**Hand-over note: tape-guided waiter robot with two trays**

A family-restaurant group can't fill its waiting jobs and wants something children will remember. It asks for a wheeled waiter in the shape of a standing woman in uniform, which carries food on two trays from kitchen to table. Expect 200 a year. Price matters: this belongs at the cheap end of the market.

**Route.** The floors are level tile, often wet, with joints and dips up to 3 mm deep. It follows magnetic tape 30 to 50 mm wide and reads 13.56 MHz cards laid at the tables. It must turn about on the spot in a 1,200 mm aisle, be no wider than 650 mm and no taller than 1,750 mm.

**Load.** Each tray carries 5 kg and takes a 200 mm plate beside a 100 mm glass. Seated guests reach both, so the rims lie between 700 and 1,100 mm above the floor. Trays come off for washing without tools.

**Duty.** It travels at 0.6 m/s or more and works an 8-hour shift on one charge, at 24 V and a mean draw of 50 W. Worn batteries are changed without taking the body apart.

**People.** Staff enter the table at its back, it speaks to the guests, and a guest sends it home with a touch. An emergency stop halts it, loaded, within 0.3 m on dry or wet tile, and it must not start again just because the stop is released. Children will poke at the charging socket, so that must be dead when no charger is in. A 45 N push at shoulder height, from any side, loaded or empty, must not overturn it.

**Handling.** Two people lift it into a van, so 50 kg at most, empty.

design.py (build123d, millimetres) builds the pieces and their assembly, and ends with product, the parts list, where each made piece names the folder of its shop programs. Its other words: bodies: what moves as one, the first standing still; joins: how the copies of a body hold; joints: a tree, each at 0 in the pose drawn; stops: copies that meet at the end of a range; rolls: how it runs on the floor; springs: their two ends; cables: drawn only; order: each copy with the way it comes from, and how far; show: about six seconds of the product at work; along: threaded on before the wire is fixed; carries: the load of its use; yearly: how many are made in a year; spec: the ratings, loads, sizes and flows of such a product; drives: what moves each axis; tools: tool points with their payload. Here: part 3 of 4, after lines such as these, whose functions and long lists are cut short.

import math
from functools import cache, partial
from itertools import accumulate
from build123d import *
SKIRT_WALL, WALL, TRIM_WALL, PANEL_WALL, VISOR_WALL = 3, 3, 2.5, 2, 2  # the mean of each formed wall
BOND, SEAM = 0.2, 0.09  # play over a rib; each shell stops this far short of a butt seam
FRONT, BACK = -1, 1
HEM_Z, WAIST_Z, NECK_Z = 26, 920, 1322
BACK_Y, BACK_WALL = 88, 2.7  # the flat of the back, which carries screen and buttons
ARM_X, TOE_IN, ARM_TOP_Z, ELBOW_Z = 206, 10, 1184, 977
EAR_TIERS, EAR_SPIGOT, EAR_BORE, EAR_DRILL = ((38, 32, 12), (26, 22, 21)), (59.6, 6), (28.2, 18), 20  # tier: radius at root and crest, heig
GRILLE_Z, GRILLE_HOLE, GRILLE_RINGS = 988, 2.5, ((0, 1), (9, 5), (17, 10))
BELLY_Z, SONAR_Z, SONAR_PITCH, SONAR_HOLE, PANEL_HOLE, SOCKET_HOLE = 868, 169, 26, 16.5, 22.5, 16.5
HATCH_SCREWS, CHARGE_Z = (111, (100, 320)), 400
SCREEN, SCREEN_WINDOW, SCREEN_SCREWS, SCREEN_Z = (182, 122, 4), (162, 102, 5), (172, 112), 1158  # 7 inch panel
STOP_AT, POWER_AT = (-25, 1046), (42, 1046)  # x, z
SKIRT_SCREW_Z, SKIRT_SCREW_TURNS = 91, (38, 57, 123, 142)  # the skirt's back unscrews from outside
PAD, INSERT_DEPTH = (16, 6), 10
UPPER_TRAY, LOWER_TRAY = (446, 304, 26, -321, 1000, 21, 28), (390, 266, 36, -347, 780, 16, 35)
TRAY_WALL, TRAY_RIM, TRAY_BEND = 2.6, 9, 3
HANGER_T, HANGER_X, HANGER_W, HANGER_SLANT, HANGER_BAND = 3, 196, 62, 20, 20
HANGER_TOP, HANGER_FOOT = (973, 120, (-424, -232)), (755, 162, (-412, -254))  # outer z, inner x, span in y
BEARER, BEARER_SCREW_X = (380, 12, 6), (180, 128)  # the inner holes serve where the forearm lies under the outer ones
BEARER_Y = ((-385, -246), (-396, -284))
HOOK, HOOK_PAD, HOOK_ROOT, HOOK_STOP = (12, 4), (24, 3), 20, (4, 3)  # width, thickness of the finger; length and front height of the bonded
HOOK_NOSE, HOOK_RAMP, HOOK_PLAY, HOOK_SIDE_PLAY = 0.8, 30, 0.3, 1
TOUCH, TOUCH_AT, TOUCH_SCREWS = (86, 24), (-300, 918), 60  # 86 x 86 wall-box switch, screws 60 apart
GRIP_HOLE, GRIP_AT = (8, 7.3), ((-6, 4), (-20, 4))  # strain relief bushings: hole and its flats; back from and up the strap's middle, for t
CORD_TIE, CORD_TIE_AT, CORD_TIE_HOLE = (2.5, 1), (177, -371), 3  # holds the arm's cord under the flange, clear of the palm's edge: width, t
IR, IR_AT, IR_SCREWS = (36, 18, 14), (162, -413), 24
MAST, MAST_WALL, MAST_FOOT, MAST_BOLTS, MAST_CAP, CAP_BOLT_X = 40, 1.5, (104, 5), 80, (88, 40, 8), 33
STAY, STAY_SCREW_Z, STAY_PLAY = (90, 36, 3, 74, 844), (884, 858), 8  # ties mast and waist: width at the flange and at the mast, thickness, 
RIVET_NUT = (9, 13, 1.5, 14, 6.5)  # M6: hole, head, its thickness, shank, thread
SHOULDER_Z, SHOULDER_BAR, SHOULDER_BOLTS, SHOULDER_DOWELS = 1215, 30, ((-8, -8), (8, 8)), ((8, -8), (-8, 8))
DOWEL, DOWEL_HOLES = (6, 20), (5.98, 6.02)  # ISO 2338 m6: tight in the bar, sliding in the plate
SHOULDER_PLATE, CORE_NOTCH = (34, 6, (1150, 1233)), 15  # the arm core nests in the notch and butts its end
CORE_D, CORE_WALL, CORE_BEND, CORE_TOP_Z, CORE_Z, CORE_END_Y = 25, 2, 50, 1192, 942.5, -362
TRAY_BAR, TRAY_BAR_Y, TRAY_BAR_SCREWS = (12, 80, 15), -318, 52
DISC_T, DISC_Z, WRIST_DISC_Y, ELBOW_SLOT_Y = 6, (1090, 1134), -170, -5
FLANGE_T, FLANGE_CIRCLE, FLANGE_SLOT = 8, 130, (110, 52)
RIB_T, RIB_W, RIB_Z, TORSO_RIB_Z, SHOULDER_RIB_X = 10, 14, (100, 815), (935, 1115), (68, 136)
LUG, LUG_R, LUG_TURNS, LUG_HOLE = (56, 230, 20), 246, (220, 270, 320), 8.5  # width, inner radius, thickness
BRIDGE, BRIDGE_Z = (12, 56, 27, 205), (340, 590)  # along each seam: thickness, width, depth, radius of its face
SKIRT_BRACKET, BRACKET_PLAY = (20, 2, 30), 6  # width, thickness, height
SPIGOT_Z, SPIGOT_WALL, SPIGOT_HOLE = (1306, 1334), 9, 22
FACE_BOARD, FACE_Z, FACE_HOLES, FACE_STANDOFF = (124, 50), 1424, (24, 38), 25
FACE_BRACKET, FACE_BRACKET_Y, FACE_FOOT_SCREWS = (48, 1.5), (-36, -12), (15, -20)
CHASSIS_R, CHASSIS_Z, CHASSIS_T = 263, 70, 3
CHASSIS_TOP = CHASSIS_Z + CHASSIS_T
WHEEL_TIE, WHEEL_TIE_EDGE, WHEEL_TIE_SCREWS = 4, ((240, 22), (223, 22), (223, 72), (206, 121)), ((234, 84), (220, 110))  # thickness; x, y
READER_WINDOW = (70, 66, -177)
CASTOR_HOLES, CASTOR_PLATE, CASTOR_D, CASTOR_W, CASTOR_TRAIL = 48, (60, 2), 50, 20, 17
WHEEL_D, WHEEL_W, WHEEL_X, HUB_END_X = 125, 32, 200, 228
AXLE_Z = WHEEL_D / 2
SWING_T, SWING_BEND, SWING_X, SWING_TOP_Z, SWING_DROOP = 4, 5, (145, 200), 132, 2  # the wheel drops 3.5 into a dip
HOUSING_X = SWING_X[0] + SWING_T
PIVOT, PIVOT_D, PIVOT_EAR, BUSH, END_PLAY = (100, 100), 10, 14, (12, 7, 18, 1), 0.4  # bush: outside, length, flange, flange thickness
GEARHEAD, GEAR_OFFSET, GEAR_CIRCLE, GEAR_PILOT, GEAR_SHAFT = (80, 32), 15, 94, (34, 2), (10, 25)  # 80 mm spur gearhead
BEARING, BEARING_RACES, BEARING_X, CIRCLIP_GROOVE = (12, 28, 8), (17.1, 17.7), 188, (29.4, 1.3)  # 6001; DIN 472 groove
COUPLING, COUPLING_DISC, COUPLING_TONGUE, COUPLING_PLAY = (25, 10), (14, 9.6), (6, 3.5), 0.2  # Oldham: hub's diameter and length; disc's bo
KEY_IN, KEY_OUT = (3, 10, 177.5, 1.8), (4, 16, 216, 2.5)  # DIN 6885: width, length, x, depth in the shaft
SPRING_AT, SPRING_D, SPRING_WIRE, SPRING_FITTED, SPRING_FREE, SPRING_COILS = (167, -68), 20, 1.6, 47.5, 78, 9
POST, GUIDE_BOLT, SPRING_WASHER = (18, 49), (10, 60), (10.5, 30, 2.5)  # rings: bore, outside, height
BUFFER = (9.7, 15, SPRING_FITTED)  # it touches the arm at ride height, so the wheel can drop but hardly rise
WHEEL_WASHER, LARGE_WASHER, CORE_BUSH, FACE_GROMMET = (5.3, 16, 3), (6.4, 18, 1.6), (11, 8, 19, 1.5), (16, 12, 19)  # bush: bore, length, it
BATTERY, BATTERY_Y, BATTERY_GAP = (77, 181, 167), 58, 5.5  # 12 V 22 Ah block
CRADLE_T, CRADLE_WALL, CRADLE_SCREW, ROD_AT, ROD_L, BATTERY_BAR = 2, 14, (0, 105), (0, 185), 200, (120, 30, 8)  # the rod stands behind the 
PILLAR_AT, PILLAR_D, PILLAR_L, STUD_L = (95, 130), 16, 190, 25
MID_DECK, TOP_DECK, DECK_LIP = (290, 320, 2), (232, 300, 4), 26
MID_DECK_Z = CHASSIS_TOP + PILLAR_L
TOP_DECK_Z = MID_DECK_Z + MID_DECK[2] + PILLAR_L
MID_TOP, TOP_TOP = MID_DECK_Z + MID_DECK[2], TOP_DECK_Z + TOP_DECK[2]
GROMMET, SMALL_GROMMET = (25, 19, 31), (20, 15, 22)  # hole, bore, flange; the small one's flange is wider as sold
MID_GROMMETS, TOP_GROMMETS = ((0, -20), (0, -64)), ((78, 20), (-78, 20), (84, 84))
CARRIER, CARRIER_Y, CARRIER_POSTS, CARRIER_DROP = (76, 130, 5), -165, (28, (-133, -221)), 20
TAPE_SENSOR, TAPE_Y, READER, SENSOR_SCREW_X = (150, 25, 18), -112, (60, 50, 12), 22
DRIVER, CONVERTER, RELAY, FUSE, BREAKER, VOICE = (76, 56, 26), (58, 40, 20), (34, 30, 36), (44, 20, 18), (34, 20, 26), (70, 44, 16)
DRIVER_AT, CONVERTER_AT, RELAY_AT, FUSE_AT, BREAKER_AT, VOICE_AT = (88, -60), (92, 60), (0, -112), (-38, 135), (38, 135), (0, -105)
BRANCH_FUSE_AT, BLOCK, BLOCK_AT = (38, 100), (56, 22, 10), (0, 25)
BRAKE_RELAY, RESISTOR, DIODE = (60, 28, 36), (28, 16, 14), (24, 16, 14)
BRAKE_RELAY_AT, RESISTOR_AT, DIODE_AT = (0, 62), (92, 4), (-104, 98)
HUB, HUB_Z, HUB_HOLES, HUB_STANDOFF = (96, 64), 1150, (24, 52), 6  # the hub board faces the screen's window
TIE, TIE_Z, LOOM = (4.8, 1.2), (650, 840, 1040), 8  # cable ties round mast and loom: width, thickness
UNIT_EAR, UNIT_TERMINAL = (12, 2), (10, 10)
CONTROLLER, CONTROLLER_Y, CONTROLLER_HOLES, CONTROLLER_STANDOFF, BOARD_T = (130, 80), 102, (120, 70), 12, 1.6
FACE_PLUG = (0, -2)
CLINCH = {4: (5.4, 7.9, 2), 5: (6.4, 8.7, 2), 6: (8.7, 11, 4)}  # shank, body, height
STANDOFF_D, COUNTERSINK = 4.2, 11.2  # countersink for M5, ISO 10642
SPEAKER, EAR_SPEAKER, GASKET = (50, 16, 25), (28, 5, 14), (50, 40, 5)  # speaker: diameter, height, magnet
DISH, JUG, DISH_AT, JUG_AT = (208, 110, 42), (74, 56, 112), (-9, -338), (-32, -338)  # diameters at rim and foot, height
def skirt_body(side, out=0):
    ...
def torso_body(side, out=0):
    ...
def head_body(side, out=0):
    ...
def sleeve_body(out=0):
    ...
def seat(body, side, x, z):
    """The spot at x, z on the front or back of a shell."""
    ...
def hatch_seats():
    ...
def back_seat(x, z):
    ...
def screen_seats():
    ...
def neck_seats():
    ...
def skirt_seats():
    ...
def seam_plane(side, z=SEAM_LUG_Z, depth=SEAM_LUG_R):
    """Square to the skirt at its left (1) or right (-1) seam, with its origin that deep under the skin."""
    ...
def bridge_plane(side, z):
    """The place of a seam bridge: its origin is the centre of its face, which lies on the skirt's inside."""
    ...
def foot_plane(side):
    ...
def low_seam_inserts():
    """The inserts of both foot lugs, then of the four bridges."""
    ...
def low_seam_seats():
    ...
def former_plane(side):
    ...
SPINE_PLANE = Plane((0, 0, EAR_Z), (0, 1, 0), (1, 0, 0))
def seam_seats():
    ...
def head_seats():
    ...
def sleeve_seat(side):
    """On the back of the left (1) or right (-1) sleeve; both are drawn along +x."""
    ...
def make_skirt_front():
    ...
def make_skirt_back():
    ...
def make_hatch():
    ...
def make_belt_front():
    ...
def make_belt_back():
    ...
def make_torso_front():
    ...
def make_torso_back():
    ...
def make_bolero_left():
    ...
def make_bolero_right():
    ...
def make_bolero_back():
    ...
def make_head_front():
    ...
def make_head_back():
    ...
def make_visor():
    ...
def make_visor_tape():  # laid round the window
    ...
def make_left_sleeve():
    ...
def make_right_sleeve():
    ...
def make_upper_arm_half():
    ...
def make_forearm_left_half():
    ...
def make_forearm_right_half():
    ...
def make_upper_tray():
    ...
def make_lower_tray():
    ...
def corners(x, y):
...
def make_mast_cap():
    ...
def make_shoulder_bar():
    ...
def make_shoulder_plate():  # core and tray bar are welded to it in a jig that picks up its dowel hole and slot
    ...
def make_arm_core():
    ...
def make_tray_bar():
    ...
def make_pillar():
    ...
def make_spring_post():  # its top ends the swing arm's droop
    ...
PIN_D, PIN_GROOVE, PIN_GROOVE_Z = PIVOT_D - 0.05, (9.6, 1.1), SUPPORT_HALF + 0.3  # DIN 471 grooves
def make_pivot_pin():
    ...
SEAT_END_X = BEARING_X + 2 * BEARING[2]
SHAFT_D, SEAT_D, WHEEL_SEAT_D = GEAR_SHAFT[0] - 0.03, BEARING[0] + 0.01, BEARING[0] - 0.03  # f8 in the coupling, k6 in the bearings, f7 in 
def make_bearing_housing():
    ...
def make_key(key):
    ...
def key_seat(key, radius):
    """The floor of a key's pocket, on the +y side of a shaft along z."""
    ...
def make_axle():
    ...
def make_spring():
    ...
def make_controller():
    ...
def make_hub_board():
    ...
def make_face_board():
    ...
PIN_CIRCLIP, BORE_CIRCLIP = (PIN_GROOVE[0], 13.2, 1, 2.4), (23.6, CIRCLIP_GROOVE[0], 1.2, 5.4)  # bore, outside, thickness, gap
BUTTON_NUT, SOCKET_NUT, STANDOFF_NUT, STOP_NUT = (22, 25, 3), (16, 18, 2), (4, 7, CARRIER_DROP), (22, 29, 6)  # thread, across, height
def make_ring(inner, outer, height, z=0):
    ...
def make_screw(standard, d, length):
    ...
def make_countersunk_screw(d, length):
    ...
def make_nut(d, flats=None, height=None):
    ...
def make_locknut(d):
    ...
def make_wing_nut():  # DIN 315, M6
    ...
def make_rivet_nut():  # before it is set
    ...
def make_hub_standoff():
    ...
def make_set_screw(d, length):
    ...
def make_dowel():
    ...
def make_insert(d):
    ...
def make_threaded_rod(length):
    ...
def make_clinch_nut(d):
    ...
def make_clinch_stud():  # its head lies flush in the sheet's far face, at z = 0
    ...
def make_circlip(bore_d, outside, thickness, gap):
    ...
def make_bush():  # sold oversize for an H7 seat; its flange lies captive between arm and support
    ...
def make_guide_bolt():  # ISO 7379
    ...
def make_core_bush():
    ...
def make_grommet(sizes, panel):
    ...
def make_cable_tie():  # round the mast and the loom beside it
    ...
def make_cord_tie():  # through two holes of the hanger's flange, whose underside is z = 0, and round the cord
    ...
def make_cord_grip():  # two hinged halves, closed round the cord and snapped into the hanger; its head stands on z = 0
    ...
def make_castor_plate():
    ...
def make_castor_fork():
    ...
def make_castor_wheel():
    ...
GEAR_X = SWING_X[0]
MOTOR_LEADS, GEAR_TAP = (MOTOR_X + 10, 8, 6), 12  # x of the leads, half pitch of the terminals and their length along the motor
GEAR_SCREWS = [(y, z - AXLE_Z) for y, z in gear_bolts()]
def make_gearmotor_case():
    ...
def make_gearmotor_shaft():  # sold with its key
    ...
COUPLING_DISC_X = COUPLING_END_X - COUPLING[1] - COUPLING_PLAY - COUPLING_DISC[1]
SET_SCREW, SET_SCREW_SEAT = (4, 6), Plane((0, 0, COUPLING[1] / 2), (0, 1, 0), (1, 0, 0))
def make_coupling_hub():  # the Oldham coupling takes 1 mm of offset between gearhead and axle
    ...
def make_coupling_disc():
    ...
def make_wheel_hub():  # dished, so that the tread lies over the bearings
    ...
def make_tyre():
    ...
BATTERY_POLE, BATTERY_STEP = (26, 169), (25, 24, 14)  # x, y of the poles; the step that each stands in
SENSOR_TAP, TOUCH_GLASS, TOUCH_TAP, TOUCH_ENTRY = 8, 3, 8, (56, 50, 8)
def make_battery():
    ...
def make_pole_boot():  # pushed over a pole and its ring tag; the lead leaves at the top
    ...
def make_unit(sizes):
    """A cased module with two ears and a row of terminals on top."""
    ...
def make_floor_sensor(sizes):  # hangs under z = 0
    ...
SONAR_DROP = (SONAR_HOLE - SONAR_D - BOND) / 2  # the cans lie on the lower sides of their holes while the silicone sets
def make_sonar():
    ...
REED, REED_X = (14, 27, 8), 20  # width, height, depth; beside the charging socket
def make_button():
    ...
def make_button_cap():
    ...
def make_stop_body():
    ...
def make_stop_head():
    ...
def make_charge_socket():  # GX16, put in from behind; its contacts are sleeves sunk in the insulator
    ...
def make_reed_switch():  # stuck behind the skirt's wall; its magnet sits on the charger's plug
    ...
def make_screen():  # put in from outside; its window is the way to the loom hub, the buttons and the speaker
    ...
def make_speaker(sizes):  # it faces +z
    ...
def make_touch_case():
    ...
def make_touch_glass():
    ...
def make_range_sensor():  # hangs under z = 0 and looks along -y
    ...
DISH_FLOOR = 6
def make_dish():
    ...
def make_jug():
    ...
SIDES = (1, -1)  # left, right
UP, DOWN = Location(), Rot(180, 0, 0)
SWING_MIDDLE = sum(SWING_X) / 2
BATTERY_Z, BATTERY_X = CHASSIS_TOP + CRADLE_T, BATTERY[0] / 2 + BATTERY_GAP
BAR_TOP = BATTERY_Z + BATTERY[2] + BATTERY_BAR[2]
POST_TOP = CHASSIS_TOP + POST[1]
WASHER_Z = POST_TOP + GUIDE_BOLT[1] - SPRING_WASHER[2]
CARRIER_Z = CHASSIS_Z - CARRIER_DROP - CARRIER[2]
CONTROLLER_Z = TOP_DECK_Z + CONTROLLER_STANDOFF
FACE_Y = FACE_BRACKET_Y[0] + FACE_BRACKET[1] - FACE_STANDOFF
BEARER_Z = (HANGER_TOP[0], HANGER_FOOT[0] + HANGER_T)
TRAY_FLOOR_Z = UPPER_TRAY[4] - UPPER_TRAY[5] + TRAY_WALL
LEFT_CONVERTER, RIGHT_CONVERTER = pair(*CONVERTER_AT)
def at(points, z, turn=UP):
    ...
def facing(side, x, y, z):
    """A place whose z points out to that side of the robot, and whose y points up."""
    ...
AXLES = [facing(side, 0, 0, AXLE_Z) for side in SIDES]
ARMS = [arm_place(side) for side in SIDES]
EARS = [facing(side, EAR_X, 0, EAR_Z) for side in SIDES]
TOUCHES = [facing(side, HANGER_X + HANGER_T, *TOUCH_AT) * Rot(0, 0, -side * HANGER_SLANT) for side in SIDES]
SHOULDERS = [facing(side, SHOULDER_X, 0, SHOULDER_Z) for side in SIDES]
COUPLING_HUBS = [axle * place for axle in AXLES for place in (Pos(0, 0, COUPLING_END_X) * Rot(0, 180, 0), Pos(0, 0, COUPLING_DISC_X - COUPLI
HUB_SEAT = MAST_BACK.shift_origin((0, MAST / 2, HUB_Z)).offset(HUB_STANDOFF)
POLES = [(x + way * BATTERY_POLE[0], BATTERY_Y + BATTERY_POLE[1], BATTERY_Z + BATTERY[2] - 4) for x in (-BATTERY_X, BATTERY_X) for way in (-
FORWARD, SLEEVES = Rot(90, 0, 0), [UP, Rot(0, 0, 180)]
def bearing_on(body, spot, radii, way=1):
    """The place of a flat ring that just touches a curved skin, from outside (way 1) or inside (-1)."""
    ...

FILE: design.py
BELLY_SEAT, GRILLE_SEAT = seat(skirt_body, FRONT, 0, BELLY_Z), seat(torso_body, FRONT, 0, GRILLE_Z)
SONAR_SEAT, CHARGE_SEAT = seat(skirt_body, FRONT, 0, SONAR_Z), seat(skirt_body, BACK, 0, CHARGE_Z)
REED_SEAT = seat(skirt_body, BACK, REED_X, CHARGE_Z)
STOP_SEAT, POWER_SEAT = back_seat(*STOP_AT), back_seat(*POWER_AT)
GASKET_SEAT = GRILLE_SEAT.offset(-WALL - 0.3 - GASKET[2])

if __name__ == "__main__":
    cap_screw, button_screw = partial(make_screw, "ISO4762"), partial(make_screw, "ISO7380")
    belly = bearing_on(skirt_body(FRONT), BELLY_SEAT, [12.5])

    deck_screws = at(mid_deck_screws(), MID_DECK_Z) + at(unit_screws(VOICE, VOICE_AT), TOP_DECK_Z)
    tray_screws = [place for level, z in enumerate(BEARER_Z) for point in bearer_screws(level) for place in at(pair(*point), z - HANGER_T, DOWN)]
    hooks = [Location(Plane((side * (flange[1] - HOOK_SIDE_PLAY - HOOK[0] / 2), y - BEARER[1] / 2, z + BEARER[2]), (0, 1, 0), (1, 0, 0)))
             for flange, z, ys in zip((HANGER_TOP, HANGER_FOOT), BEARER_Z, BEARER_Y) for y in ys for side in SIDES]
    pads = [bearing_on(skirt_body(BACK, -SKIRT_WALL), spot, [PAD[0] / 2], -1) * DOWN for spot in hatch_seats()] + [Location(spot.offset(-BACK_WALL)) * DOWN for spot in screen_seats()]
    ribs = [*(("seam lug", seam_plane(side)) for side in SIDES), ("head spine", SPINE_PLANE), *(("sleeve former", former_plane(side)) for side in SIDES)]
    cover_screws = [*(bearing_on(skirt_body(BACK), spot, [2.3, 3.8]) for spot in seam_seats()), *(bearing_on(head_body(BACK), spot, [2.3, 3.8]) for spot in head_seats()),
                    *(turn * bearing_on(sleeve_body(), sleeve_seat(side), [2.3, 3.8]) for side, turn in zip(SIDES, SLEEVES)),
                    *(bearing_on(skirt_body(BACK), spot, [2.3, 3.8]) for spot in low_seam_seats())]
    bearings = [axle * Pos(0, 0, BEARING_X + k * BEARING[2]) for axle in AXLES for k in (0, 1)]
    castors, mast_bolts = at(castor_places(), CHASSIS_Z), corners(MAST_BOLTS / 2, MAST_BOLTS / 2)
    pivots = [facing(side, SWING_MIDDLE, *PIVOT) for side in SIDES]
    brackets, seam_places = [Rot(0, 0, turn) * Pos(0, 0, CHASSIS_TOP) for turn in SKIRT_SCREW_TURNS], [Rot(0, 0, turn) * Pos(0, RIB_T / 2) * FORWARD for turn in (0, 180)]
    lug_tops = at(lug_bolts(LUG_TURNS), CHASSIS_TOP + LUG[2]) + at(foot_lug_bolts(), CHASSIS_TOP + WHEEL_TIE + LUG[2])
    bracket_tops = at(lug_bolts(SKIRT_SCREW_TURNS), CHASSIS_TOP + SKIRT_BRACKET[1])
    waist_bolts, stay_bolts = at(flange_bolts()[3:] + flange_bolts()[:1], STAY_TOP, DOWN), at(flange_bolts()[1:3], STAY_TOP - STAY[2], DOWN)
    stay_faces = [Location(MAST_BACK) * place for place in at(stay_screws(), RIVET_NUT[2] + STAY[2])]
    on_washer = Pos(0, 0, LARGE_WASHER[2])
    pillar, lug, arm_disc, upper_arm_half = make_pillar(), make_skirt_lug(), make_arm_disc(), make_upper_arm_half()
    assembly = Compound(children=[
        make_skirt_front(),  # Skirt front-1
        make_skirt_back(),  # Skirt back-1
        make_belt_front(),  # Belt front-1
        make_belt_back(),  # Belt back-1
        make_hatch(),  # Hatch-1
        make_torso_front(),  # Torso front-1
        make_torso_back(),  # Torso back-1
        make_bolero_left(),  # Bolero left-1
        make_bolero_right(),  # Bolero right-1
        make_bolero_back(),  # Bolero back-1
        make_head_front(),  # Head front-1
        make_head_back(),  # Head back-1
        make_visor(),  # Visor-1
        make_visor_tape(),  # Visor tape-1
        SLEEVES[0] * make_left_sleeve(),  # Left sleeve-1
        SLEEVES[1] * make_right_sleeve(),  # Right sleeve-1
        *[arm * Rot(0, 0, turn) * upper_arm_half for arm in ARMS for turn in (0, 180)],  # Upper arm half
        *[arm * make_forearm_left_half() for arm in ARMS],  # Forearm left half
        *[arm * make_forearm_right_half() for arm in ARMS],  # Forearm right half
        *[ear * make_ear_cap() for ear in EARS],  # Ear cap
        Pos(0, UPPER_TRAY[3], UPPER_TRAY[4] - TRAY_WALL) * make_upper_tray(),  # Upper tray-1
        Pos(0, LOWER_TRAY[3], LOWER_TRAY[4] - TRAY_WALL) * make_lower_tray(),  # Lower tray-1
        Pos(*DISH_AT, TRAY_FLOOR_Z) * make_dish(),  # Dish-1
        Pos(*JUG_AT, TRAY_FLOOR_Z + DISH_FLOOR) * make_jug(),  # Jug-1

        *[place * make_seam_rib() for place in seam_places],  # Seam rib
        *[place * make_torso_rib() for place in seam_places],  # Torso rib
        *[place * make_shoulder_rib() for place in seam_places],  # Shoulder rib
        *[Rot(0, 0, turn) * Pos(0, 0, CHASSIS_TOP) * lug for turn in LUG_TURNS],  # Skirt lug
        *[place * make_ring(*LARGE_WASHER) for place in lug_tops + bracket_tops],  # Lug washer
        *[place * on_washer * cap_screw(6, 30) for place in lug_tops],  # Lug screw
        *[place * make_skirt_bracket() for place in brackets],  # Skirt bracket
        *[place * on_washer * cap_screw(6, 12) for place in bracket_tops],  # Foot screw
        *[place * facing(-1, SKIRT_BRACKET[1] - bracket_face(), 0, SKIRT_SCREW_Z - CHASSIS_TOP) * make_clinch_nut(5) for place in brackets],  # Skirt nut
        *[bearing_on(skirt_body(BACK), spot, [2.8, 4.75]) * button_screw(5, 10) for spot in skirt_seats()],  # Skirt screw
        *[Location(seam_plane(side)) * make_seam_lug() for side in SIDES],  # Seam lug
        *[Location(foot_plane(side)) * make_foot_lug() for side in SIDES],  # Foot lug
        *[Location(bridge_plane(side, z)) * make_seam_bridge() for z in BRIDGE_Z for side in SIDES],  # Seam bridge
        Location(SPINE_PLANE) * make_head_spine(),  # Head spine-1
        *[Location(former_plane(side)) * make_sleeve_former() for side in SIDES],  # Sleeve former
        *[Location(plane) * Location(spot.offset(-BOND)) * make_insert(4) for name, plane in ribs for spot in rib(name)[1]],  # Rib insert
        *[Location(spot.offset(-BOND)) * make_insert(4) for spot in low_seam_inserts()],  # Rib insert
        *[place * button_screw(4, 10) for place in cover_screws],  # Cover screw
        *[place * make_screw_pad() for place in pads],  # Screw pad
        *[place * Pos(0, 0, PAD[1]) * make_insert(4) for place in pads],  # Pad insert
        *[Location(spot.offset(TRIM_WALL)) * button_screw(4, 12) for spot in hatch_seats()],  # Hatch screw
        Location(SONAR_SEAT) * Pos(0, -SONAR_DROP) * make_sonar(),  # Sonar-1
        belly * make_button(),  # Button-1
        belly * make_button_cap(),  # Button cap-1
        Location(POWER_SEAT) * make_button(),  # Power switch-1
        Location(POWER_SEAT) * make_button_cap(),  # Power cap-1
        bearing_on(skirt_body(FRONT, -SKIRT_WALL), BELLY_SEAT, [12, 14.4], -1) * DOWN * make_nut(*BUTTON_NUT),  # Button nut-1
        Location(POWER_SEAT.offset(-BACK_WALL)) * DOWN * make_nut(*BUTTON_NUT),  # Button nut-2
        bearing_on(skirt_body(BACK, -SKIRT_WALL), CHARGE_SEAT, [9.5], -1) * make_charge_socket(),  # Charge socket-1
        bearing_on(skirt_body(BACK), CHARGE_SEAT, [8.3]) * make_nut(*SOCKET_NUT),  # Socket nut-1
        bearing_on(skirt_body(BACK, -SKIRT_WALL), REED_SEAT, [9], -1) * make_reed_switch(),  # Reed switch-1
        make_skirt_flange(),  # Skirt flange-1
        make_torso_flange(),  # Torso flange-1
        *[place * make_insert(6) for place in at(flange_bolts(), WAIST_Z + FLANGE_T)],  # Waist insert
        *[place * make_ring(*LARGE_WASHER) for place in waist_bolts],  # Waist washer
        *[place * on_washer * cap_screw(6, 16) for place in waist_bolts],  # Waist screw
        make_mast_stay(),  # Mast stay-1
        *[place * make_ring(*LARGE_WASHER) for place in stay_bolts + stay_faces],  # Stay washer
        *[place * on_washer * cap_screw(6, 20) for place in stay_bolts + stay_faces],  # Stay screw
        *[Location(MAST_BACK) * place * make_rivet_nut() for place in at(stay_screws(), 0)],  # Stay nut
        Location(GASKET_SEAT) * make_speaker_gasket(),  # Speaker gasket-1
        Location(GASKET_SEAT) * make_speaker(SPEAKER),  # Chest speaker-1
        Location(back_seat(0, SCREEN_Z)) * make_screen(),  # Screen-1
        *[Location(spot.offset(SCREEN[2])) * button_screw(4, 12) for spot in screen_seats()],  # Screen screw
        Location(STOP_SEAT) * make_stop_body(),  # Stop button-1
        Location(STOP_SEAT) * make_stop_head(),  # Stop mushroom-1
        Location(STOP_SEAT.offset(-BACK_WALL)) * DOWN * make_ring(*STOP_NUT),  # Stop nut-1
        Pos(0, 0, SPIGOT_Z[0]) * make_neck_spigot(),  # Neck spigot-1
        *[bearing_on(torso_body(BACK), spot, [2.3, 3.8]) * button_screw(4, 12) for spot in neck_seats()],  # Neck screw
        make_face_bracket(),  # Face bracket-1
        *[place * cap_screw(4, 10) for place in at(face_foot_screws(), SPIGOT_Z[1] + FACE_BRACKET[1])],  # Bracket screw
        *[Pos(x, FACE_Y + FACE_STANDOFF, z) * FORWARD * make_ring(3, STANDOFF_D, FACE_STANDOFF) for x, z in face_screws()],  # Face standoff
        Pos(FACE_PLUG[0], FACE_BRACKET_Y[0], FACE_Z + FACE_PLUG[1]) * FORWARD * make_grommet(FACE_GROMMET, FACE_BRACKET[1]),  # Face grommet-1
        Pos(0, FACE_Y, FACE_Z) * FORWARD * make_face_board(),  # Face board-1
        *[Pos(x, FACE_Y - BOARD_T, z) * FORWARD * cap_screw(3, 6) for x, z in face_screws()],  # Face screw
        *[ear * Pos(0, 0, EAR_BORE[1] - EAR_SPIGOT[1]) * make_speaker(EAR_SPEAKER) for ear in EARS],  # Ear speaker

        make_left_hanger(),  # Left hanger-1
        make_right_hanger(),  # Right hanger-1
        *[Pos(0, y, z) * make_bearer() for z, ys in zip(BEARER_Z, BEARER_Y) for y in ys],  # Bearer
        *[place * make_tray_hook() for place in hooks],  # Tray hook
        *[place * button_screw(5, 8) for place in tray_screws],  # Bearer screw
        *[place * button_screw(5, 10) for side in SIDES for place in at(hand_screws(side), HANGER_TOP[0])],  # Hand screw
        *[place * make_touch_case() for place in TOUCHES],  # Touch switch
        *[place * make_touch_glass() for place in TOUCHES],  # Touch glass
        *[place * Pos(0, way * TOUCH_SCREWS / 2, -HANGER_T) * DOWN * button_screw(4, 8) for place in TOUCHES for way in (1, -1)],  # Touch screw
        *[facing(-side, -HANGER_X, *on_strap(*spot)) * make_cord_grip() for side in SIDES for spot in GRIP_AT],  # Cord grip
        *[place * make_cord_tie() for place in at(pair(*CORD_TIE_AT), HANGER_TOP[0] - HANGER_T)],  # Cord tie
        *[place * make_range_sensor() for place in at(pair(*IR_AT), HANGER_TOP[0] - HANGER_T)],  # Range sensor
        *[place * button_screw(3, 8) for side in SIDES for place in at(ir_screws(side), HANGER_TOP[0])],  # Range screw
        *[arm * make_arm_core() for arm in ARMS],  # Arm core
        *[arm * end * make_core_bush() for arm in ARMS for end in (Pos(0, 0, CORE_TOP_Z), Pos(0, CORE_END_Y, CORE_Z) * FORWARD)],  # Core bush
        *[arm * Pos(0, TRAY_BAR_Y, CORE_Z + CORE_D / 2) * make_tray_bar() for arm in ARMS],  # Tray bar
        *[arm * Pos(0, 0, z) * arm_disc for arm in ARMS for z in DISC_Z],  # Arm disc
        *[arm * Pos(0, 0, ELBOW_Z - DISC_T / 2) * make_elbow_disc() for arm in ARMS],  # Elbow disc
        *[arm * Pos(0, WRIST_DISC_Y + DISC_T / 2, CORE_Z) * FORWARD * make_wrist_disc() for arm in ARMS],  # Wrist disc
        *[shoulder * make_shoulder_plate() for shoulder in SHOULDERS],  # Shoulder plate
        *[shoulder * place * cap_screw(6, 20) for shoulder in SHOULDERS for place in at(SHOULDER_BOLTS, SHOULDER_PLATE[1])],  # Shoulder screw
        *[shoulder * place * make_dowel() for shoulder in SHOULDERS for place in at(SHOULDER_DOWELS, SHOULDER_PLATE[1] - DOWEL[1])],  # Shoulder dowel
        Pos(0, 0, SHOULDER_Z) * make_shoulder_bar(),  # Shoulder bar-1
        *[place * cap_screw(8, 40) for place in at(pair(CAP_BOLT_X, 0), SHOULDER_Z + SHOULDER_BAR / 2)],  # Bar screw
        Pos(0, 0, MAST_Z[1]) * make_mast_cap(),  # Mast cap-1
        make_mast(),  # Mast-1
        Pos(0, 0, TOP_TOP) * make_mast_foot(),  # Mast foot-1
        *[place * cap_screw(8, 20) for place in at(mast_bolts, MAST_Z[0])],  # Mast screw
        *[place * make_locknut(8) for place in at(mast_bolts, TOP_DECK_Z, DOWN)],  # Mast nut
        *[Location(MAST_BACK) * place * make_hub_standoff() for place in at(hub_screws(), 0)],  # Hub standoff
        Location(HUB_SEAT) * make_hub_board(),  # Hub board-1
        *[Location(MAST_BACK) * place * cap_screw(3, 6) for place in at(hub_screws(), HUB_STANDOFF + BOARD_T)],  # Hub screw
        *[Pos(0, 0, z) * make_cable_tie() for z in TIE_Z],  # Cable tie

        Pos(0, 0, TOP_DECK_Z) * make_top_deck(),  # Top deck-1
        Pos(0, 0, MID_DECK_Z) * make_middle_deck(),  # Middle deck-1
        *[place * make_grommet(SMALL_GROMMET, TOP_DECK[2]) for place in at(TOP_GROMMETS, TOP_TOP)],  # Top grommet
        *[place * make_grommet(GROMMET, MID_DECK[2]) for place in at(MID_GROMMETS, MID_TOP)],  # Middle grommet
        *[place * make_ring(3, STANDOFF_D, CONTROLLER_STANDOFF) for place in at(controller_screws(), TOP_DECK_Z)],  # Controller standoff
        Pos(0, CONTROLLER_Y, CONTROLLER_Z) * make_controller(),  # Controller-1
        *[place * cap_screw(3, 6) for place in at(controller_screws(), CONTROLLER_Z + BOARD_T)],  # Controller screw
        Pos(*VOICE_AT, TOP_TOP) * make_unit(VOICE),  # Voice module-1
        *[place * make_unit(DRIVER) for place in at(pair(*DRIVER_AT), MID_TOP)],  # Motor driver
        Pos(*LEFT_CONVERTER, MID_TOP) * make_unit(CONVERTER),  # Audio converter-1
        Pos(*RIGHT_CONVERTER, MID_TOP) * make_unit(CONVERTER),  # Logic converter-1
        Pos(*RELAY_AT, MID_TOP) * make_unit(RELAY),  # Relay-1
        Pos(*BRAKE_RELAY_AT, MID_TOP) * make_unit(BRAKE_RELAY),  # Brake relay-1
        *[place * make_unit(RESISTOR) for place in at(pair(*RESISTOR_AT), MID_TOP)],  # Brake resistor
        Pos(*DIODE_AT, MID_TOP) * make_unit(DIODE),  # Charge diode-1
        Pos(*FUSE_AT, MID_TOP) * make_unit(FUSE),  # Fuse-1
        *[place * make_unit(FUSE) for place in at(pair(*BRANCH_FUSE_AT), MID_TOP)],  # Branch fuse
        Pos(*BREAKER_AT, MID_TOP) * make_unit(BREAKER),  # Breaker-1
        Pos(*BLOCK_AT, MID_TOP) * make_unit(BLOCK),  # Terminal block-1
        *[place * DOWN * make_clinch_nut(4) for place in deck_screws],  # Deck nut
        *[place * cap_screw(4, 8) for place in at(mid_deck_screws(), MID_TOP + UNIT_EAR[1]) + at(unit_screws(VOICE, VOICE_AT), TOP_TOP + UNIT_EAR[1])],  # Unit screw
        *[place * pillar for z in (CHASSIS_TOP, MID_TOP) for place in at(corners(*PILLAR_AT), z)],  # Pillar
        *[place * make_threaded_rod(STUD_L) for place in at(corners(*PILLAR_AT), (MID_DECK_Z + MID_TOP + STUD_L) / 2)],  # Pillar stud
        *[place * cap_screw(6, 16) for place in at(corners(*PILLAR_AT), CHASSIS_Z, DOWN) + at(corners(*PILLAR_AT), TOP_TOP)],  # Pillar screw

        Pos(0, 0, CHASSIS_Z) * make_chassis(),  # Chassis-1
        *[place * make_clinch_stud() for place in at(castor_bolts(), CHASSIS_TOP, DOWN)],  # Castor stud
        *[place * make_clinch_nut(6) for place in at(chassis_nuts(), CHASSIS_Z, DOWN)],  # Chassis nut
        *[Rot(0, 0, turn) * Pos(0, 0, CHASSIS_TOP) * make_wheel_tie() for turn in (0, 180)],  # Wheel tie
        *[place * make_clinch_nut(6) for place in at(foot_lug_bolts(), CHASSIS_TOP, DOWN)],  # Tie nut
        *[place * cap_screw(6, 12) for place in at(tie_bolts(), CHASSIS_TOP + WHEEL_TIE)],  # Tie screw
        *[place * make_castor_plate() for place in castors],  # Castor plate
        *[place * make_castor_fork() for place in castors],  # Castor fork
        *[place * make_castor_wheel() for place in castors],  # Castor wheel
        *[place * make_locknut(6) for place in at(castor_bolts(), CHASSIS_Z - CASTOR_PLATE[1], DOWN)],  # Castor nut
        Pos(0, 0, CHASSIS_TOP) * make_battery_cradle(),  # Battery cradle-1
        *[place * make_battery() for place in at(pair(BATTERY_X, BATTERY_Y), BATTERY_Z)],  # Battery
        *[Pos(x, y, BATTERY_Z + BATTERY[2] - BATTERY_STEP[2]) * make_pole_boot() for x, y, _ in POLES],  # Pole boot
        Pos(*ROD_AT, BAR_TOP - BATTERY_BAR[2]) * make_battery_bar(),  # Battery bar-1
        Pos(*ROD_AT, CHASSIS_Z - CLINCH[6][2] - 2 + ROD_L) * make_threaded_rod(ROD_L),  # Battery rod-1
        Pos(*ROD_AT, BATTERY_Z) * make_nut(6),  # Rod nut-1
        Pos(*CRADLE_SCREW, BATTERY_Z) * cap_screw(6, 10),  # Cradle screw-1
        Pos(*ROD_AT, BAR_TOP) * make_ring(*LARGE_WASHER),  # Bar washer-1
        Pos(*ROD_AT, BAR_TOP) * on_washer * make_wing_nut(),  # Bar nut-1
        *[place * make_nut(*STANDOFF_NUT) for place in at(carrier_posts(), CHASSIS_Z - CARRIER_DROP)],  # Carrier standoff
        *[place * cap_screw(4, 10) for place in at(carrier_posts(), CHASSIS_TOP) + at(carrier_posts(), CARRIER_Z, DOWN)],  # Carrier screw
        Pos(0, 0, CARRIER_Z) * make_sensor_carrier(),  # Sensor carrier-1
        Pos(0, TAPE_Y, CARRIER_Z) * make_floor_sensor(TAPE_SENSOR),  # Tape sensor-1
        Pos(0, READER_WINDOW[2], CARRIER_Z) * make_floor_sensor(READER),  # Card reader-1
        *[place * cap_screw(4, 10) for place in at(sensor_screws(), CARRIER_Z + CARRIER[2])],  # Sensor screw

        *[place * make_swing_support() for place in at(pair(SWING_MIDDLE, PIVOT[0]), CHASSIS_TOP)],  # Swing support
        *[place * cap_screw(6, 12) for place in at(support_bolts(), CHASSIS_TOP + SWING_T)],  # Support screw
        *[place * make_pivot_pin() for place in pivots],  # Pivot pin
        *[place * turn * Pos(0, 0, PIN_GROOVE_Z) * make_circlip(*PIN_CIRCLIP) for place in pivots for turn in (UP, DOWN)],  # Pin circlip
        *[place * turn * Pos(0, 0, SWING_X[1] - SWING_MIDDLE) * make_bush() for place in pivots for turn in (UP, DOWN)],  # Bush
        make_left_swing_arm(),  # Left swing arm-1
        make_right_swing_arm(),  # Right swing arm-1
        *[place * make_spring_post() for place in at(pair(*SPRING_AT), CHASSIS_TOP)],  # Spring post
        *[place * cap_screw(8, 16) for place in at(pair(*SPRING_AT), CHASSIS_Z, DOWN)],  # Post screw
        *[place * make_spring() for place in at(pair(*SPRING_AT), SWING_TOP_Z)],  # Spring
        *[place * make_ring(*BUFFER) for place in at(pair(*SPRING_AT), WASHER_Z - BUFFER[2])],  # Buffer
        *[place * make_ring(*SPRING_WASHER) for place in at(pair(*SPRING_AT), WASHER_Z)],  # Spring washer
        *[place * make_guide_bolt() for place in at(pair(*SPRING_AT), POST_TOP)],  # Guide bolt
        *[axle * make_gearmotor_case() for axle in AXLES],  # Gearmotor
        *[axle * Rot(0, 0, 90) * make_gearmotor_shaft() for axle in AXLES],  # Motor shaft
        *[axle * place * cap_screw(5, 12) for axle in AXLES for place in at(GEAR_SCREWS, HOUSING_X)],  # Motor screw
        *[place * make_coupling_hub() for place in COUPLING_HUBS],  # Coupling hub
        *[place * Location(SET_SCREW_SEAT.offset(SHAFT_D / 2 + SET_SCREW[1])) * make_set_screw(*SET_SCREW) for place in COUPLING_HUBS],  # Coupling screw
        *[axle * Pos(0, 0, COUPLING_DISC_X) * make_coupling_disc() for axle in AXLES],  # Coupling disc
        *[axle * make_bearing_housing() for axle in AXLES],  # Bearing housing
        *[axle * place * make_countersunk_screw(5, 12) for axle in AXLES for place in at(housing_bolts(), GEAR_X, DOWN)],  # Housing screw
        *[place * make_ring(BEARING[0], BEARING_RACES[0], BEARING[2]) for place in bearings],  # Inner ring
        *[place * make_ring(BEARING_RACES[1], *BEARING[1:]) for place in bearings],  # Outer ring
        *[axle * Pos(0, 0, SEAT_END_X) * make_circlip(*BORE_CIRCLIP) for axle in AXLES],  # Bearing circlip

        *[axle * make_axle() for axle in AXLES],  # Axle
        *[axle * key_seat(KEY_IN, GEAR_SHAFT[0] / 2) * make_key(KEY_IN) for axle in AXLES],  # Coupling key
        *[axle * key_seat(KEY_OUT, BEARING[0] / 2) * make_key(KEY_OUT) for axle in AXLES],  # Wheel key
        *[axle * make_wheel_hub() for axle in AXLES],  # Wheel hub
        *[axle * make_tyre() for axle in AXLES],  # Tyre
        *[axle * Pos(0, 0, HUB_END_X) * make_ring(*WHEEL_WASHER) for axle in AXLES],  # Wheel washer
        *[axle * Pos(0, 0, HUB_END_X + WHEEL_WASHER[2]) * cap_screw(5, 12) for axle in AXLES],  # Wheel screw
    ])


# ================================================================ pieces
WHITE, NAVY, POWDER, ZINC = "#f4f3f6 paint", "#181848 paint", "dark grey paint", "zinc steel"
STEEL, SHEET_ALU, BAR_ALU = "mild steel S235", "aluminium 5052-H32", "aluminium 6061-T6"
MADE = {("ABS", WHITE): "Skirt front, Skirt back, Hatch, Torso front, Torso back, Head front, Head back, Upper arm half, Forearm left half, Forearm right half, Ear cap",
        ("ABS", NAVY): "Belt front, Belt back, Bolero left, Bolero right, Bolero back, Left sleeve, Right sleeve",
        ("ABS", "#f4f3f6 plastic"): "Upper tray, Lower tray, Seam rib, Skirt lug, Skirt flange, Torso flange, Neck spigot, Arm disc, Wrist disc, "
                                    "Elbow disc, Torso rib, Shoulder rib, Seam lug, Foot lug, Seam bridge, Head spine, Sleeve former, Screw pad, Tray hook, Battery bar",
        ("acrylic", "#08080a plastic"): "Visor", ("foam", "black foam"): "Speaker gasket", ("acetal (POM)", "black plastic"): "Sensor carrier",
        (SHEET_ALU, WHITE): "Left hanger, Right hanger", (STEEL, WHITE): "Bearer",
        (STEEL, POWDER): "Chassis, Wheel tie, Battery cradle, Mast, Mast foot, Mast cap, Arm core, Shoulder plate, Tray bar",
        (STEEL, ZINC): "Left swing arm, Right swing arm, Swing support, Spring post, Skirt bracket, Mast stay", ("steel C45", "blackened steel"): "Pivot pin, Axle",
        (SHEET_ALU, "aluminium"): "Middle deck, Top deck, Face bracket", (BAR_ALU, "aluminium"): "Shoulder bar, Pillar, Bearing housing",
        ("spring steel", "spring steel"): "Spring", ("FR4", "green plastic"): "Controller, Hub board, Face board"}
STANDARD = {"ISO4762 M3x6": "Face screw, Controller screw, Hub screw", "ISO4762 M4x8": "Unit screw", "ISO4762 M4x10": "Bracket screw, Carrier screw, Sensor screw",
            "ISO10642 M5x12": "Housing screw", "ISO4762 M5x12": "Motor screw, Wheel screw", "ISO4762 M6x10": "Cradle screw",
            "ISO4762 M6x12": "Foot screw, Support screw, Tie screw", "ISO4762 M6x16": "Waist screw, Pillar screw", "ISO4762 M6x20": "Shoulder screw, Stay screw",
            "ISO4762 M6x30": "Lug screw", "ISO4762 M8x16": "Post screw", "ISO4762 M8x20": "Mast screw", "ISO4762 M8x40": "Bar screw",
            "ISO7380 M3x8": "Range screw", "ISO7380 M4x8": "Touch screw", "ISO7380 M4x10": "Cover screw", "ISO7380 M4x12": "Neck screw, Hatch screw, Screen screw",
            "ISO7380 M5x8": "Bearer screw", "ISO7380 M5x10": "Hand screw, Skirt screw", "ISO4026 M4x6": "Coupling screw", "ISO2338 6x20": "Shoulder dowel",
            "ROD M6x25": "Pillar stud", "ROD M6x200": "Battery rod", "ISO4032 M6": "Rod nut", "DIN315 M6": "Bar nut", "ISO7040 M6": "Castor nut", "ISO7040 M8": "Mast nut",
            "INSERT M4x6": "Rib insert, Pad insert", "INSERT M6x8": "Waist insert", "CLINCH M4": "Deck nut", "CLINCH M5": "Skirt nut", "CLINCH M6": "Chassis nut, Tie nut",
            "STUD M6x15": "Castor stud", "STANDOFF M3x12": "Controller standoff", "STANDOFF M3x25": "Face standoff", "BEARING 6001": "Inner ring, Outer ring"}
PITCH = {3: 0.5, 4: 0.7, 5: 0.8, 6: 1, 8: 1.25}


def thread(d, z0, z1, points=((0, 0),), male=False, pitch=None):
    return [{"male": male, "d": d, "pitch": pitch or PITCH[d], "from": [*p, z0], "to": [*p, z1]} for p in points]


def bought(name, material, finish, grams, *threads, **more):
    return {"bought": name, "material": material, "finish": finish, "grams": grams, **({"threads": sum(threads, [])} if threads else {}), **more}


CASTOR_NAME = "plate castor 50 x 20, rubber tread, holes 48 x 48, height 70, offset 17, 40 kg"
MOTOR_NAME = "DC gear motor 24 V 25 W, 80 mm spur gearhead 20:1, 150 rpm, with Hall encoder"
WHEEL_NAME = "drive wheel 125 x 32, dished hub, keyed 12 bore, 80 kg"
BUTTON_NAME = "push button with green lens, 22 mm, 2 NO, 24 V 5 A"
POWER_NAME = "push-on push-off power switch with green lens, 22 mm, 24 V 5 A"
STOP_NAME = "latching emergency stop switch, mushroom 40, hole 22, 1 NC, 6 A"
SOCKET_NAME = "charging socket GX16-3, female contacts, rear mounting, 7 A"
TOUCH_NAME = "touch switch 86 x 86 in a surface box, 5 V"
UNITS = {
    "Castor plate": bought(CASTOR_NAME, ZINC, ZINC, 86), "Castor fork": bought(CASTOR_NAME, ZINC, ZINC, 93), "Castor wheel": bought(CASTOR_NAME, "rubber", "grey", 33),
    "Gearmotor": bought(MOTOR_NAME, "steel", "black paint", 1350, thread(5, GEAR_X, GEAR_X - GEAR_TAP, GEAR_SCREWS)),
    "Motor shaft": bought(MOTOR_NAME, "steel C45", "steel", 30),
    "Wheel hub": bought(WHEEL_NAME, "aluminium", "aluminium", 260), "Tyre": bought(WHEEL_NAME, "rubber", "black rubber", 160),
    "Wheel washer": bought("shaft end washer 5.3 x 16 x 3, hardened", "steel C45", "blackened steel", 4.2),
    **{f"{place} washer": bought("large washer ISO 7093 M6", "steel", ZINC, 2.8) for place in ("Waist", "Lug", "Stay", "Bar")},
    "Stay nut": bought("blind rivet nut M6, flat head, sheet 0.5-3, steel", ZINC, ZINC, 4.3, thread(6, RIVET_NUT[4] - RIVET_NUT[3], -RIVET_NUT[3])),
    "Hub standoff": bought("male-female hexagon standoff M3 x 6 + 6, 5.5 across flats, brass", "brass", "brass", 1.4, thread(3, 0, -6, male=True), thread(3, HUB_STANDOFF, 1)),
    "Coupling hub": bought("Oldham coupling hub 25, bore 10 with keyway and set screw hole, 9 N m", "aluminium", "aluminium", 12,
                           [{"male": False, "d": 4, "pitch": PITCH[4], "from": [COUPLING[0] / 2, 0, COUPLING[1] / 2], "to": [GEAR_SHAFT[0] / 2, 0, COUPLING[1] / 2]}]),
    "Coupling disc": bought("Oldham coupling disc 25, bored 14, acetal", "acetal (POM)", "black plastic", 3.4),
    "Pole boot": bought("battery terminal boot 12, soft PVC", "rubber", "black rubber", 2.5),
    "Spring washer": bought("large washer ISO 7093 M10", "steel", ZINC, 12),
    "Coupling key": bought("parallel key DIN6885 A 3 x 3 x 10, steel C45", "steel C45", "steel", 0.7),
    "Wheel key": bought("parallel key DIN6885 A 4 x 4 x 16, steel C45", "steel C45", "steel", 1.9),
    "Pin circlip": bought("circlip DIN 471 10 x 1", "spring steel", "blackened steel", 0.4, flexible=True),
    "Bearing circlip": bought("bore circlip DIN 472 28 x 1.2, groove 29.4 x 1.3", "spring steel", "blackened steel", 1.8, flexible=True),
    "Bush": bought("flanged plain bush 10 x 12 x 7, flange 18, plastic", "acetal (POM)", "grey plastic", 0.6),
    "Guide bolt": bought("shoulder screw 10 x 60, M8, ISO 7379, 12.9", "alloy steel 12.9", "blackened steel", 52, thread(8, -2.8, -13, male=True)),
    "Buffer": bought("polyurethane tube buffer 15 x 10, 95 Shore A", "rubber", "black rubber", 5.8),
    "Carrier standoff": bought("hexagon standoff M4 x 20, female-female, 7 across flats, brass", "brass", "brass", 5.6, thread(4, 0, 10), thread(4, 20, 10)),
    "Top grommet": bought("easy-fit rubber grommet 20 x 15, flange 22, panel 4", "rubber", "black rubber", 1.6, flexible=True),
    "Middle grommet": bought("rubber grommet for a 25 mm hole, 25 x 19, 2 mm panel", "rubber", "black rubber", 3, flexible=True),
    "Face grommet": bought("easy-fit rubber grommet 16 x 12, flange 19, panel 1.5", "rubber", "black rubber", 1, flexible=True),
    "Core bush": bought("rubber cable bush for tube 25 x 2", "rubber", "black rubber", 3),
    "Cable tie": bought("nylon loom tie 4.8 x 200", "PA6", "black plastic", 1, flexible=True),
    "Visor tape": bought("double-sided foam glazing tape, 1.5 thick, black", "foam", "black foam", 2),
    "Cord tie": bought("nylon cord tie 2.5 x 100", "PA6", "black plastic", 0.2, flexible=True),
    "Cord grip": bought("strain relief bushing, hole 8 x 7.3, round cord 3, panel 3", "PA6", "black plastic", 0.6),
    "Battery": bought("sealed lead-acid battery 12 V 22 Ah, 181 x 77 x 167", "ABS", "black plastic", 6250),
    "Motor driver": bought("H-bridge motor driver 24 V 7 A, cased", "aluminium", "aluminium", 110),
    "Audio converter": bought("DC-DC converter 24 V to 12 V 3 A", "aluminium", "aluminium", 60),
    "Logic converter": bought("DC-DC converter 24 V to 5 V 5 A", "aluminium", "aluminium", 60),
    "Relay": bought("power relay 30 A, coil 5 V", "PA6", "black plastic", 40), "Fuse": bought("blade fuse 15 A in its holder", "PA6", "black plastic", 20),
    "Branch fuse": bought("blade fuse 5 A in its holder", "PA6", "black plastic", 20),
    "Breaker": bought("isolating switch with thermal breaker 32 V 10 A", "PA6", "black plastic", 35),
    "Terminal block": bought("terminal block, 2 poles, 11 ways, 25 A", "PA6", "black plastic", 40),
    "Brake relay": bought("power relay, 3 changeover contacts 10 A, coil 5 V", "PA6", "black plastic", 60),
    "Brake resistor": bought("wirewound resistor 1 ohm 25 W in an aluminium case", "aluminium", "aluminium", 15),
    "Charge diode": bought("Schottky blocking diode 60 V 10 A, cased", "aluminium", "aluminium", 15),
    "Voice module": bought("voice and Wi-Fi module with bridged amplifier, 12 V 6 W", "ABS", "black plastic", 60),
    "Tape sensor": bought("magnetic guide sensor, 16 points, 5 V", "aluminium", "black paint", 130, thread(4, 0, -SENSOR_TAP, pair(SENSOR_SCREW_X, 0))),
    "Card reader": bought("RFID reader 13.56 MHz, 5 V", "ABS", "black plastic", 50, thread(4, 0, -SENSOR_TAP, pair(SENSOR_SCREW_X, 0))),
    "Sonar": bought("ultrasonic range sensor HC-SR04, 5 V", "aluminium", "aluminium", 9),
    "Range sensor": bought("infrared range sensor, 5 V, analogue output to 3 V", "ABS", "black plastic", 12, thread(3, 0, -SENSOR_TAP, pair(IR_SCREWS / 2, 0))),
    "Touch switch": bought(TOUCH_NAME, "ABS", "#f4f3f6 plastic", 90, thread(4, 0, TOUCH_TAP, [(0, way * TOUCH_SCREWS / 2) for way in (1, -1)])),
    "Touch glass": bought(TOUCH_NAME, "glass", "black plastic", 35),
    "Button": bought(BUTTON_NAME, "stainless steel", "black paint", 24, thread(22, 0, -16, male=True, pitch=1)),
    "Button cap": bought(BUTTON_NAME, "PC", "#0b4a3c plastic", 2), "Button nut": bought("panel nut M22 x 1", "brass", "nickel", 4, thread(22, 0, 3, pitch=1)),
    "Power switch": bought(POWER_NAME, "stainless steel", "black paint", 24, thread(22, 0, -16, male=True, pitch=1)),
    "Power cap": bought(POWER_NAME, "PC", "#0b4a3c plastic", 2),
    "Stop button": bought(STOP_NAME, "PA6", "yellow plastic", 35, thread(22, 0, -20, male=True, pitch=1.5)),
    "Stop mushroom": bought(STOP_NAME, "PA6", "#c0281e plastic", 15), "Stop nut": bought("ring nut M22 x 1.5", "PA6", "black plastic", 2, thread(22, 0, 6, pitch=1.5)),
    "Charge socket": bought(SOCKET_NAME, "zinc", "nickel", 10, thread(16, 0, 11.5, male=True, pitch=1)),
    "Socket nut": bought("panel nut M16 x 1", "brass", "nickel", 1.3, thread(16, 0, 2, pitch=1)),
    "Reed switch": bought("reed switch of a door contact set, 27 x 14 x 8, closed by its magnet, self-adhesive", "ABS", "black plastic", 5),
    "Screen": bought("7 inch serial touch screen, 5 V 3 W", "ABS", "#101418 plastic", 320),
    "Chest speaker": bought("loudspeaker 50 mm, 8 ohm, 3 W", "steel", "black paint", 36),
    "Ear speaker": bought("loudspeaker 28 mm, 8 ohm, 1 W", "steel", "black paint", 6),
    "Dish": bought("stoneware dish 208", "stoneware", "#e07a28 paint", 520, prop=True), "Jug": bought("measuring jug 250 ml", "PP", "#f2aab8 plastic", 35, prop=True)}


def each(name, *numbers):
    """Copies by number; a single number n stands for 1 to n."""
    return [f"{name}-{n}" for n in (numbers if len(numbers) > 1 else range(1, numbers[0] + 1))]


def share(name, count, k):
    """The count copies of a piece that belong to the k-th side or corner."""
    return [f"{name}-{count * k + n + 1}" for n in range(count)]


def join(kind, first, second):
    """Each of the first copies with each of the second."""
    return [[a, b, kind] for a in first for b in second]


def one_by_one(kind, first, second):
    return [[a, b, kind] for a, b in zip(first, second)]


SIDE_NAMES = ("left", "right")
SKIRT, TORSO, HEAD = ([f"{name} front-1", f"{name} back-1"] for name in ("Skirt", "Torso", "Head"))
SWING_ARMS, HANGERS = ["Left swing arm-1", "Right swing arm-1"], ["Left hanger-1", "Right hanger-1"]
LOW_SEAM, LOW_SEAM_SCREWS = each("Foot lug", 2) + each("Seam bridge", 4), range(7, 13)
TIE_NUTS = [each("Tie nut", 2, 4), each("Tie nut", 1, 3)]
MID_SCREWS = len(mid_deck_screws())
JOINS = [
    [*TORSO, "glue"], *join("glue", ["Torso flange-1"] + each("Torso rib", 2) + each("Shoulder rib", 2), TORSO), *join("glue", share("Screw pad", 4, 1), TORSO[1:]),
    *join("glue", ["Neck spigot-1", "Head spine-1"] + each("Ear cap", 2), HEAD[:1]), ["Head spine-1", "Neck spigot-1", "glue"],
    *join("glue", share("Screw pad", 4, 0) + ["Belt back-1", "Reed switch-1"], SKIRT[1:]),
    *join("glue", each("Skirt lug", 3) + each("Seam rib", 2) + each("Seam lug", 2) + LOW_SEAM + ["Skirt flange-1", "Belt front-1"], SKIRT[:1]),
    ["Sonar-1", SKIRT[0], "glue"],  # bedded in silicone, which peels out
    *join("glue", ["Bolero left-1", "Bolero right-1", "Speaker gasket-1"], TORSO[:1]), ["Bolero back-1", TORSO[1], "glue"],
    ["Chest speaker-1", "Speaker gasket-1", "glue"],  # the foam ring is self-adhesive on both faces, a mount and not a seal
    *join("glue", ["Visor tape-1"], ["Visor-1", HEAD[0]]), *one_by_one("glue", each("Ear speaker", 2), each("Ear cap", 2)),
    *join("glue", share("Tray hook", 4, 0), ["Upper tray-1"]), *join("glue", share("Tray hook", 4, 1), ["Lower tray-1"]),
    *one_by_one("snap", each("Tray hook", 8), each("Bearer", 1, 1, 2, 2, 3, 3, 4, 4)),
    ["Dish-1", "Upper tray-1", "rests"], ["Jug-1", "Dish-1", "rests"],
    # The knurled inserts are melted in with a hot tip, not pressed cold
    *join("press", each("Waist insert", 6), ["Torso flange-1"]),
    *one_by_one("press", each("Pad insert", 8), each("Screw pad", 8)),
    *one_by_one("press", each("Rib insert", 12), each("Seam lug", 2) + ["Head spine-1"] * 2 + each("Sleeve former", 2) + LOW_SEAM),
    # Nuts, studs and standoffs in sheet are self-clinching: the sheet flows into their knurl and groove
    *join("press", each("Face standoff", 4), ["Face bracket-1"]),
    *join("press", each("Castor stud", 16) + each("Chassis nut", len(chassis_nuts())), ["Chassis-1"]), *join("press", each("Deck nut", MID_SCREWS), ["Middle deck-1"]),
    *one_by_one("press", each("Skirt nut", 4), each("Skirt bracket", 4)),
    *join("press", each("Deck nut", MID_SCREWS + 1, MID_SCREWS + 2) + each("Controller standoff", 4), ["Top deck-1"]),
    *join("crimp", each("Stay nut", 2), ["Mast-1"]), *join("press", each("Shoulder dowel", 4), ["Shoulder bar-1"]),
    *one_by_one("press", each("Pole boot", 4), each("Battery", 2, 2, 1, 1)),
    *join("weld", ["Mast foot-1", "Mast cap-1"], ["Mast-1"]), *join("tie", each("Cable tie", 3), ["Mast-1"])]
# Screws that go into metal without a locknut, and the guide bolts, are set with medium thread locker, which no join names
# Those that pass through ABS or go into its inserts take none: they go in dry, with a nylon patch on the thread
for k, swing_arm in enumerate(SWING_ARMS):
    own = lambda name, count=1: share(name, count, k)
    forearm = own("Forearm left half") + own("Forearm right half")
    JOINS += [*join("weld", own("Shoulder plate") + own("Tray bar"), own("Arm core")), *join("glue", own("Sleeve former"), own("Shoulder plate")),
              *join("glue", own("Arm disc", 2), own("Arm core") + own("Upper arm half", 2)), *join("glue", own("Wrist disc"), own("Arm core") + forearm),
              *join("glue", own("Elbow disc"), forearm + own("Upper arm half", 2)),
              [*forearm, "glue"], [*own("Upper arm half", 2), "glue"], *join("glue", forearm, own("Upper arm half", 2)),
              *join("snap", own("Pin circlip", 2), own("Pivot pin")), *join("press", TIE_NUTS[k], own("Wheel tie")),
              *join("snap", own("Cord grip", 2), [HANGERS[k]]), *join("tie", own("Cord tie"), [HANGERS[k]]),
              *join("press", own("Core bush", 2), own("Arm core")), *join("press", own("Bush", 2), [swing_arm]), *join("press", own("Inner ring", 2), own("Axle"))]

# ================================================================ what moves
# The caps of the two buttons travel 3 and the stop mushroom 5 inside their bought units, and are no joints here
BODIES, JOINTS, STOPS, SPRINGS, DRIVES, WHEELS = {"frame": ["Chassis-1"]}, [], [], [], [], []
for k, (side, name) in enumerate(zip(SIDES, SIDE_NAMES)):
    own = lambda piece, count=1: share(piece, count, k)
    swing, wheel = f"{name} swing", f"{name} wheel"
    BODIES[swing] = [SWING_ARMS[k], *own("Bush", 2), *own("Gearmotor"), *own("Motor screw", 4), *own("Bearing housing"), *own("Housing screw", 4),
                     *own("Outer ring", 2), *own("Bearing circlip")]
    BODIES[wheel] = own("Inner ring", 2) + own("Coupling hub", 2) + own("Coupling screw", 2)
    BODIES[wheel] += [f"{piece}-{k + 1}" for piece in ("Motor shaft", "Coupling disc", "Axle", "Coupling key", "Wheel key", "Wheel hub", "Tyre", "Wheel washer", "Wheel screw")]
    JOINTS += [{"name": swing, "type": "hinge", "on": "frame", "moves": swing, "at": [side * SWING_MIDDLE, *PIVOT], "axis": [-1, 0, 0], "range": [-SWING_DROOP, 0]},
               {"name": wheel, "type": "hinge", "on": swing, "moves": wheel, "at": [side * WHEEL_X, 0, AXLE_Z], "axis": [1, 0, 0]}]
    STOPS += [{"joint": swing, "at": 0, "between": [SWING_ARMS[k], *own("Buffer")]}, {"joint": swing, "at": -SWING_DROOP, "between": [SWING_ARMS[k], *own("Spring post")]}]
    SPRINGS.append({"copy": own("Spring")[0], "from": ["frame", [side * SPRING_AT[0], SPRING_AT[1], WASHER_Z]], "to": [swing, [side * SPRING_AT[0], SPRING_AT[1], SWING_TOP_Z]]})
    # The gearhead's catalogue rating; the peak is the motor's at the driver's current limit of 4.5 A
    DRIVES.append({"joint": wheel, "by": own("Gearmotor") + own("Motor shaft"), "rated": 1.47, "peak": 4.4, "speed": 900, "brake": False})
    WHEELS.append([wheel, *own("Tyre")])
for k, (x, y) in enumerate(castor_places(), 1):
    fork, wheel = f"castor {k}", f"castor wheel {k}"
    BODIES[fork], BODIES[wheel] = [f"Castor fork-{k}"], [f"Castor wheel-{k}"]
    JOINTS += [{"name": fork, "type": "hinge", "on": "frame", "moves": fork, "at": [x, y, CHASSIS_Z], "axis": [0, 0, 1]},
               {"name": wheel, "type": "hinge", "on": fork, "moves": wheel, "at": [x, y + CASTOR_TRAIL, CASTOR_D / 2], "axis": [1, 0, 0]}]
    WHEELS.append([wheel, f"Castor wheel-{k}"])

# ================================================================ order of assembly
X, Y, Z = Vector(1, 0, 0), Vector(0, 1, 0), Vector(0, 0, 1)


def put(copies, way=None, travel=40):
    step = {"put": [copies] if isinstance(copies, str) else copies}
    return step if way is None else {**step, "from": [round(v, 5) for v in way], "travel": travel}


def put_by(copies, *moves):
    return {**put(copies), "path": [[round(v, 3) for v in move] for move in moves]}


def group(name, *steps):
    return {"group": name, "steps": list(steps)}


def drive_steps(k):
    out, name, own = X * SIDES[k], SIDE_NAMES[k], lambda piece, count=1: share(piece, count, k)
    rings = list(zip(own("Inner ring", 2), own("Outer ring", 2)))
    hubs, set_screws = own("Coupling hub", 2), own("Coupling screw", 2)
    return [group(f"{name} axle", put(own("Axle")), put(own("Coupling key"), Z), put(hubs[0], -out), put(set_screws[0], -Y * SIDES[k])),
            group(f"{name} motor", put(own("Gearmotor") + own("Motor shaft")), put(hubs[1], out), put(set_screws[1], Z)),
            group(f"{name} hub", put(own("Bearing housing")), *(put(list(bearing), out) for bearing in rings), put(own("Bearing circlip"), out),
                  put(f"@{name} axle", -out, 90), put(own("Wheel key"), Z)),
            group(f"{name} drive", put(SWING_ARMS[k]), put(own("Bush", 2)[0], out), put(own("Bush", 2)[1], -out),
                  put(f"@{name} hub", out, 50), put(own("Housing screw", 4), -out), put(own("Coupling disc"), -out, 50),
                  put_by(f"@{name} motor", out * -30, Z * -100), put(own("Motor screw", 4), out)),
            put(f"@{name} drive", Z, 160), put(own("Pivot pin"), out, 220), put(own("Pin circlip", 2)[0], out, 20), put(own("Pin circlip", 2)[1], -out, 20),
            put_by(own("Wheel hub") + own("Tyre"), out * 45, Z * 150), put(own("Wheel washer"), out), put(own("Wheel screw"), out),
            group(f"{name} tie", put(own("Wheel tie")), put(TIE_NUTS[k], -Z)), put(f"@{name} tie", Z)]


def arm_steps(k):
    out, name, own = X * SIDES[k], SIDE_NAMES[k], lambda piece, count=1: share(piece, count, k)
    across, back = (way.rotate(Axis.Z, -SIDES[k] * TOE_IN) for way in (X, Y))
    back_way = sleeve_seat(1).z_dir
    return [group(f"{name} arm", put(own("Arm core")), put(own("Shoulder plate"), -out), put(own("Tray bar"), Z), put(own("Sleeve former"), -out),
                  put(f"Rib insert-{5 + k}", back_way),
                  put(own("Core bush", 2)[0], Z, 60), put(own("Core bush", 2)[1], -back), put(own("Arm disc", 2) + own("Elbow disc"), -back, 60),
                  put(own("Wrist disc"), -Z, 60), put(own("Forearm left half"), across, 80), put(own("Forearm right half"), -across, 80),
                  put(own("Upper arm half", 2)[0], -back, 60), put(own("Upper arm half", 2)[1], back, 60)),
            put(f"@{name} arm", out, 200), put(own("Shoulder screw", 2), out), put(f"{name.title()} sleeve-1", out, 120),
            put(f"Cover screw-{5 + k}", back_way)]


def at_seats(copies, seats, way=1):
    """Each copy goes in square to its seat, from outside (way 1) or inside (-1)."""
    return [put(copy, spot.z_dir * way) for copy, spot in zip(copies, seats)]


def padded(k, seats):
    return at_seats(share("Screw pad", 4, k), seats, -1) + at_seats(share("Pad insert", 4, k), seats, -1)


def tray_steps(k, name):
    """The hooks are bonded to a tray in a jig, which also spaces the bearers; the tray is laid on them and pushed back."""
    return [group(f"{name} tray", put(f"{name.title()} tray-1"), put(share("Tray hook", 4, k), -Z)), put_by(f"@{name} tray", Y * -19, Z * 20, Y * -300)]
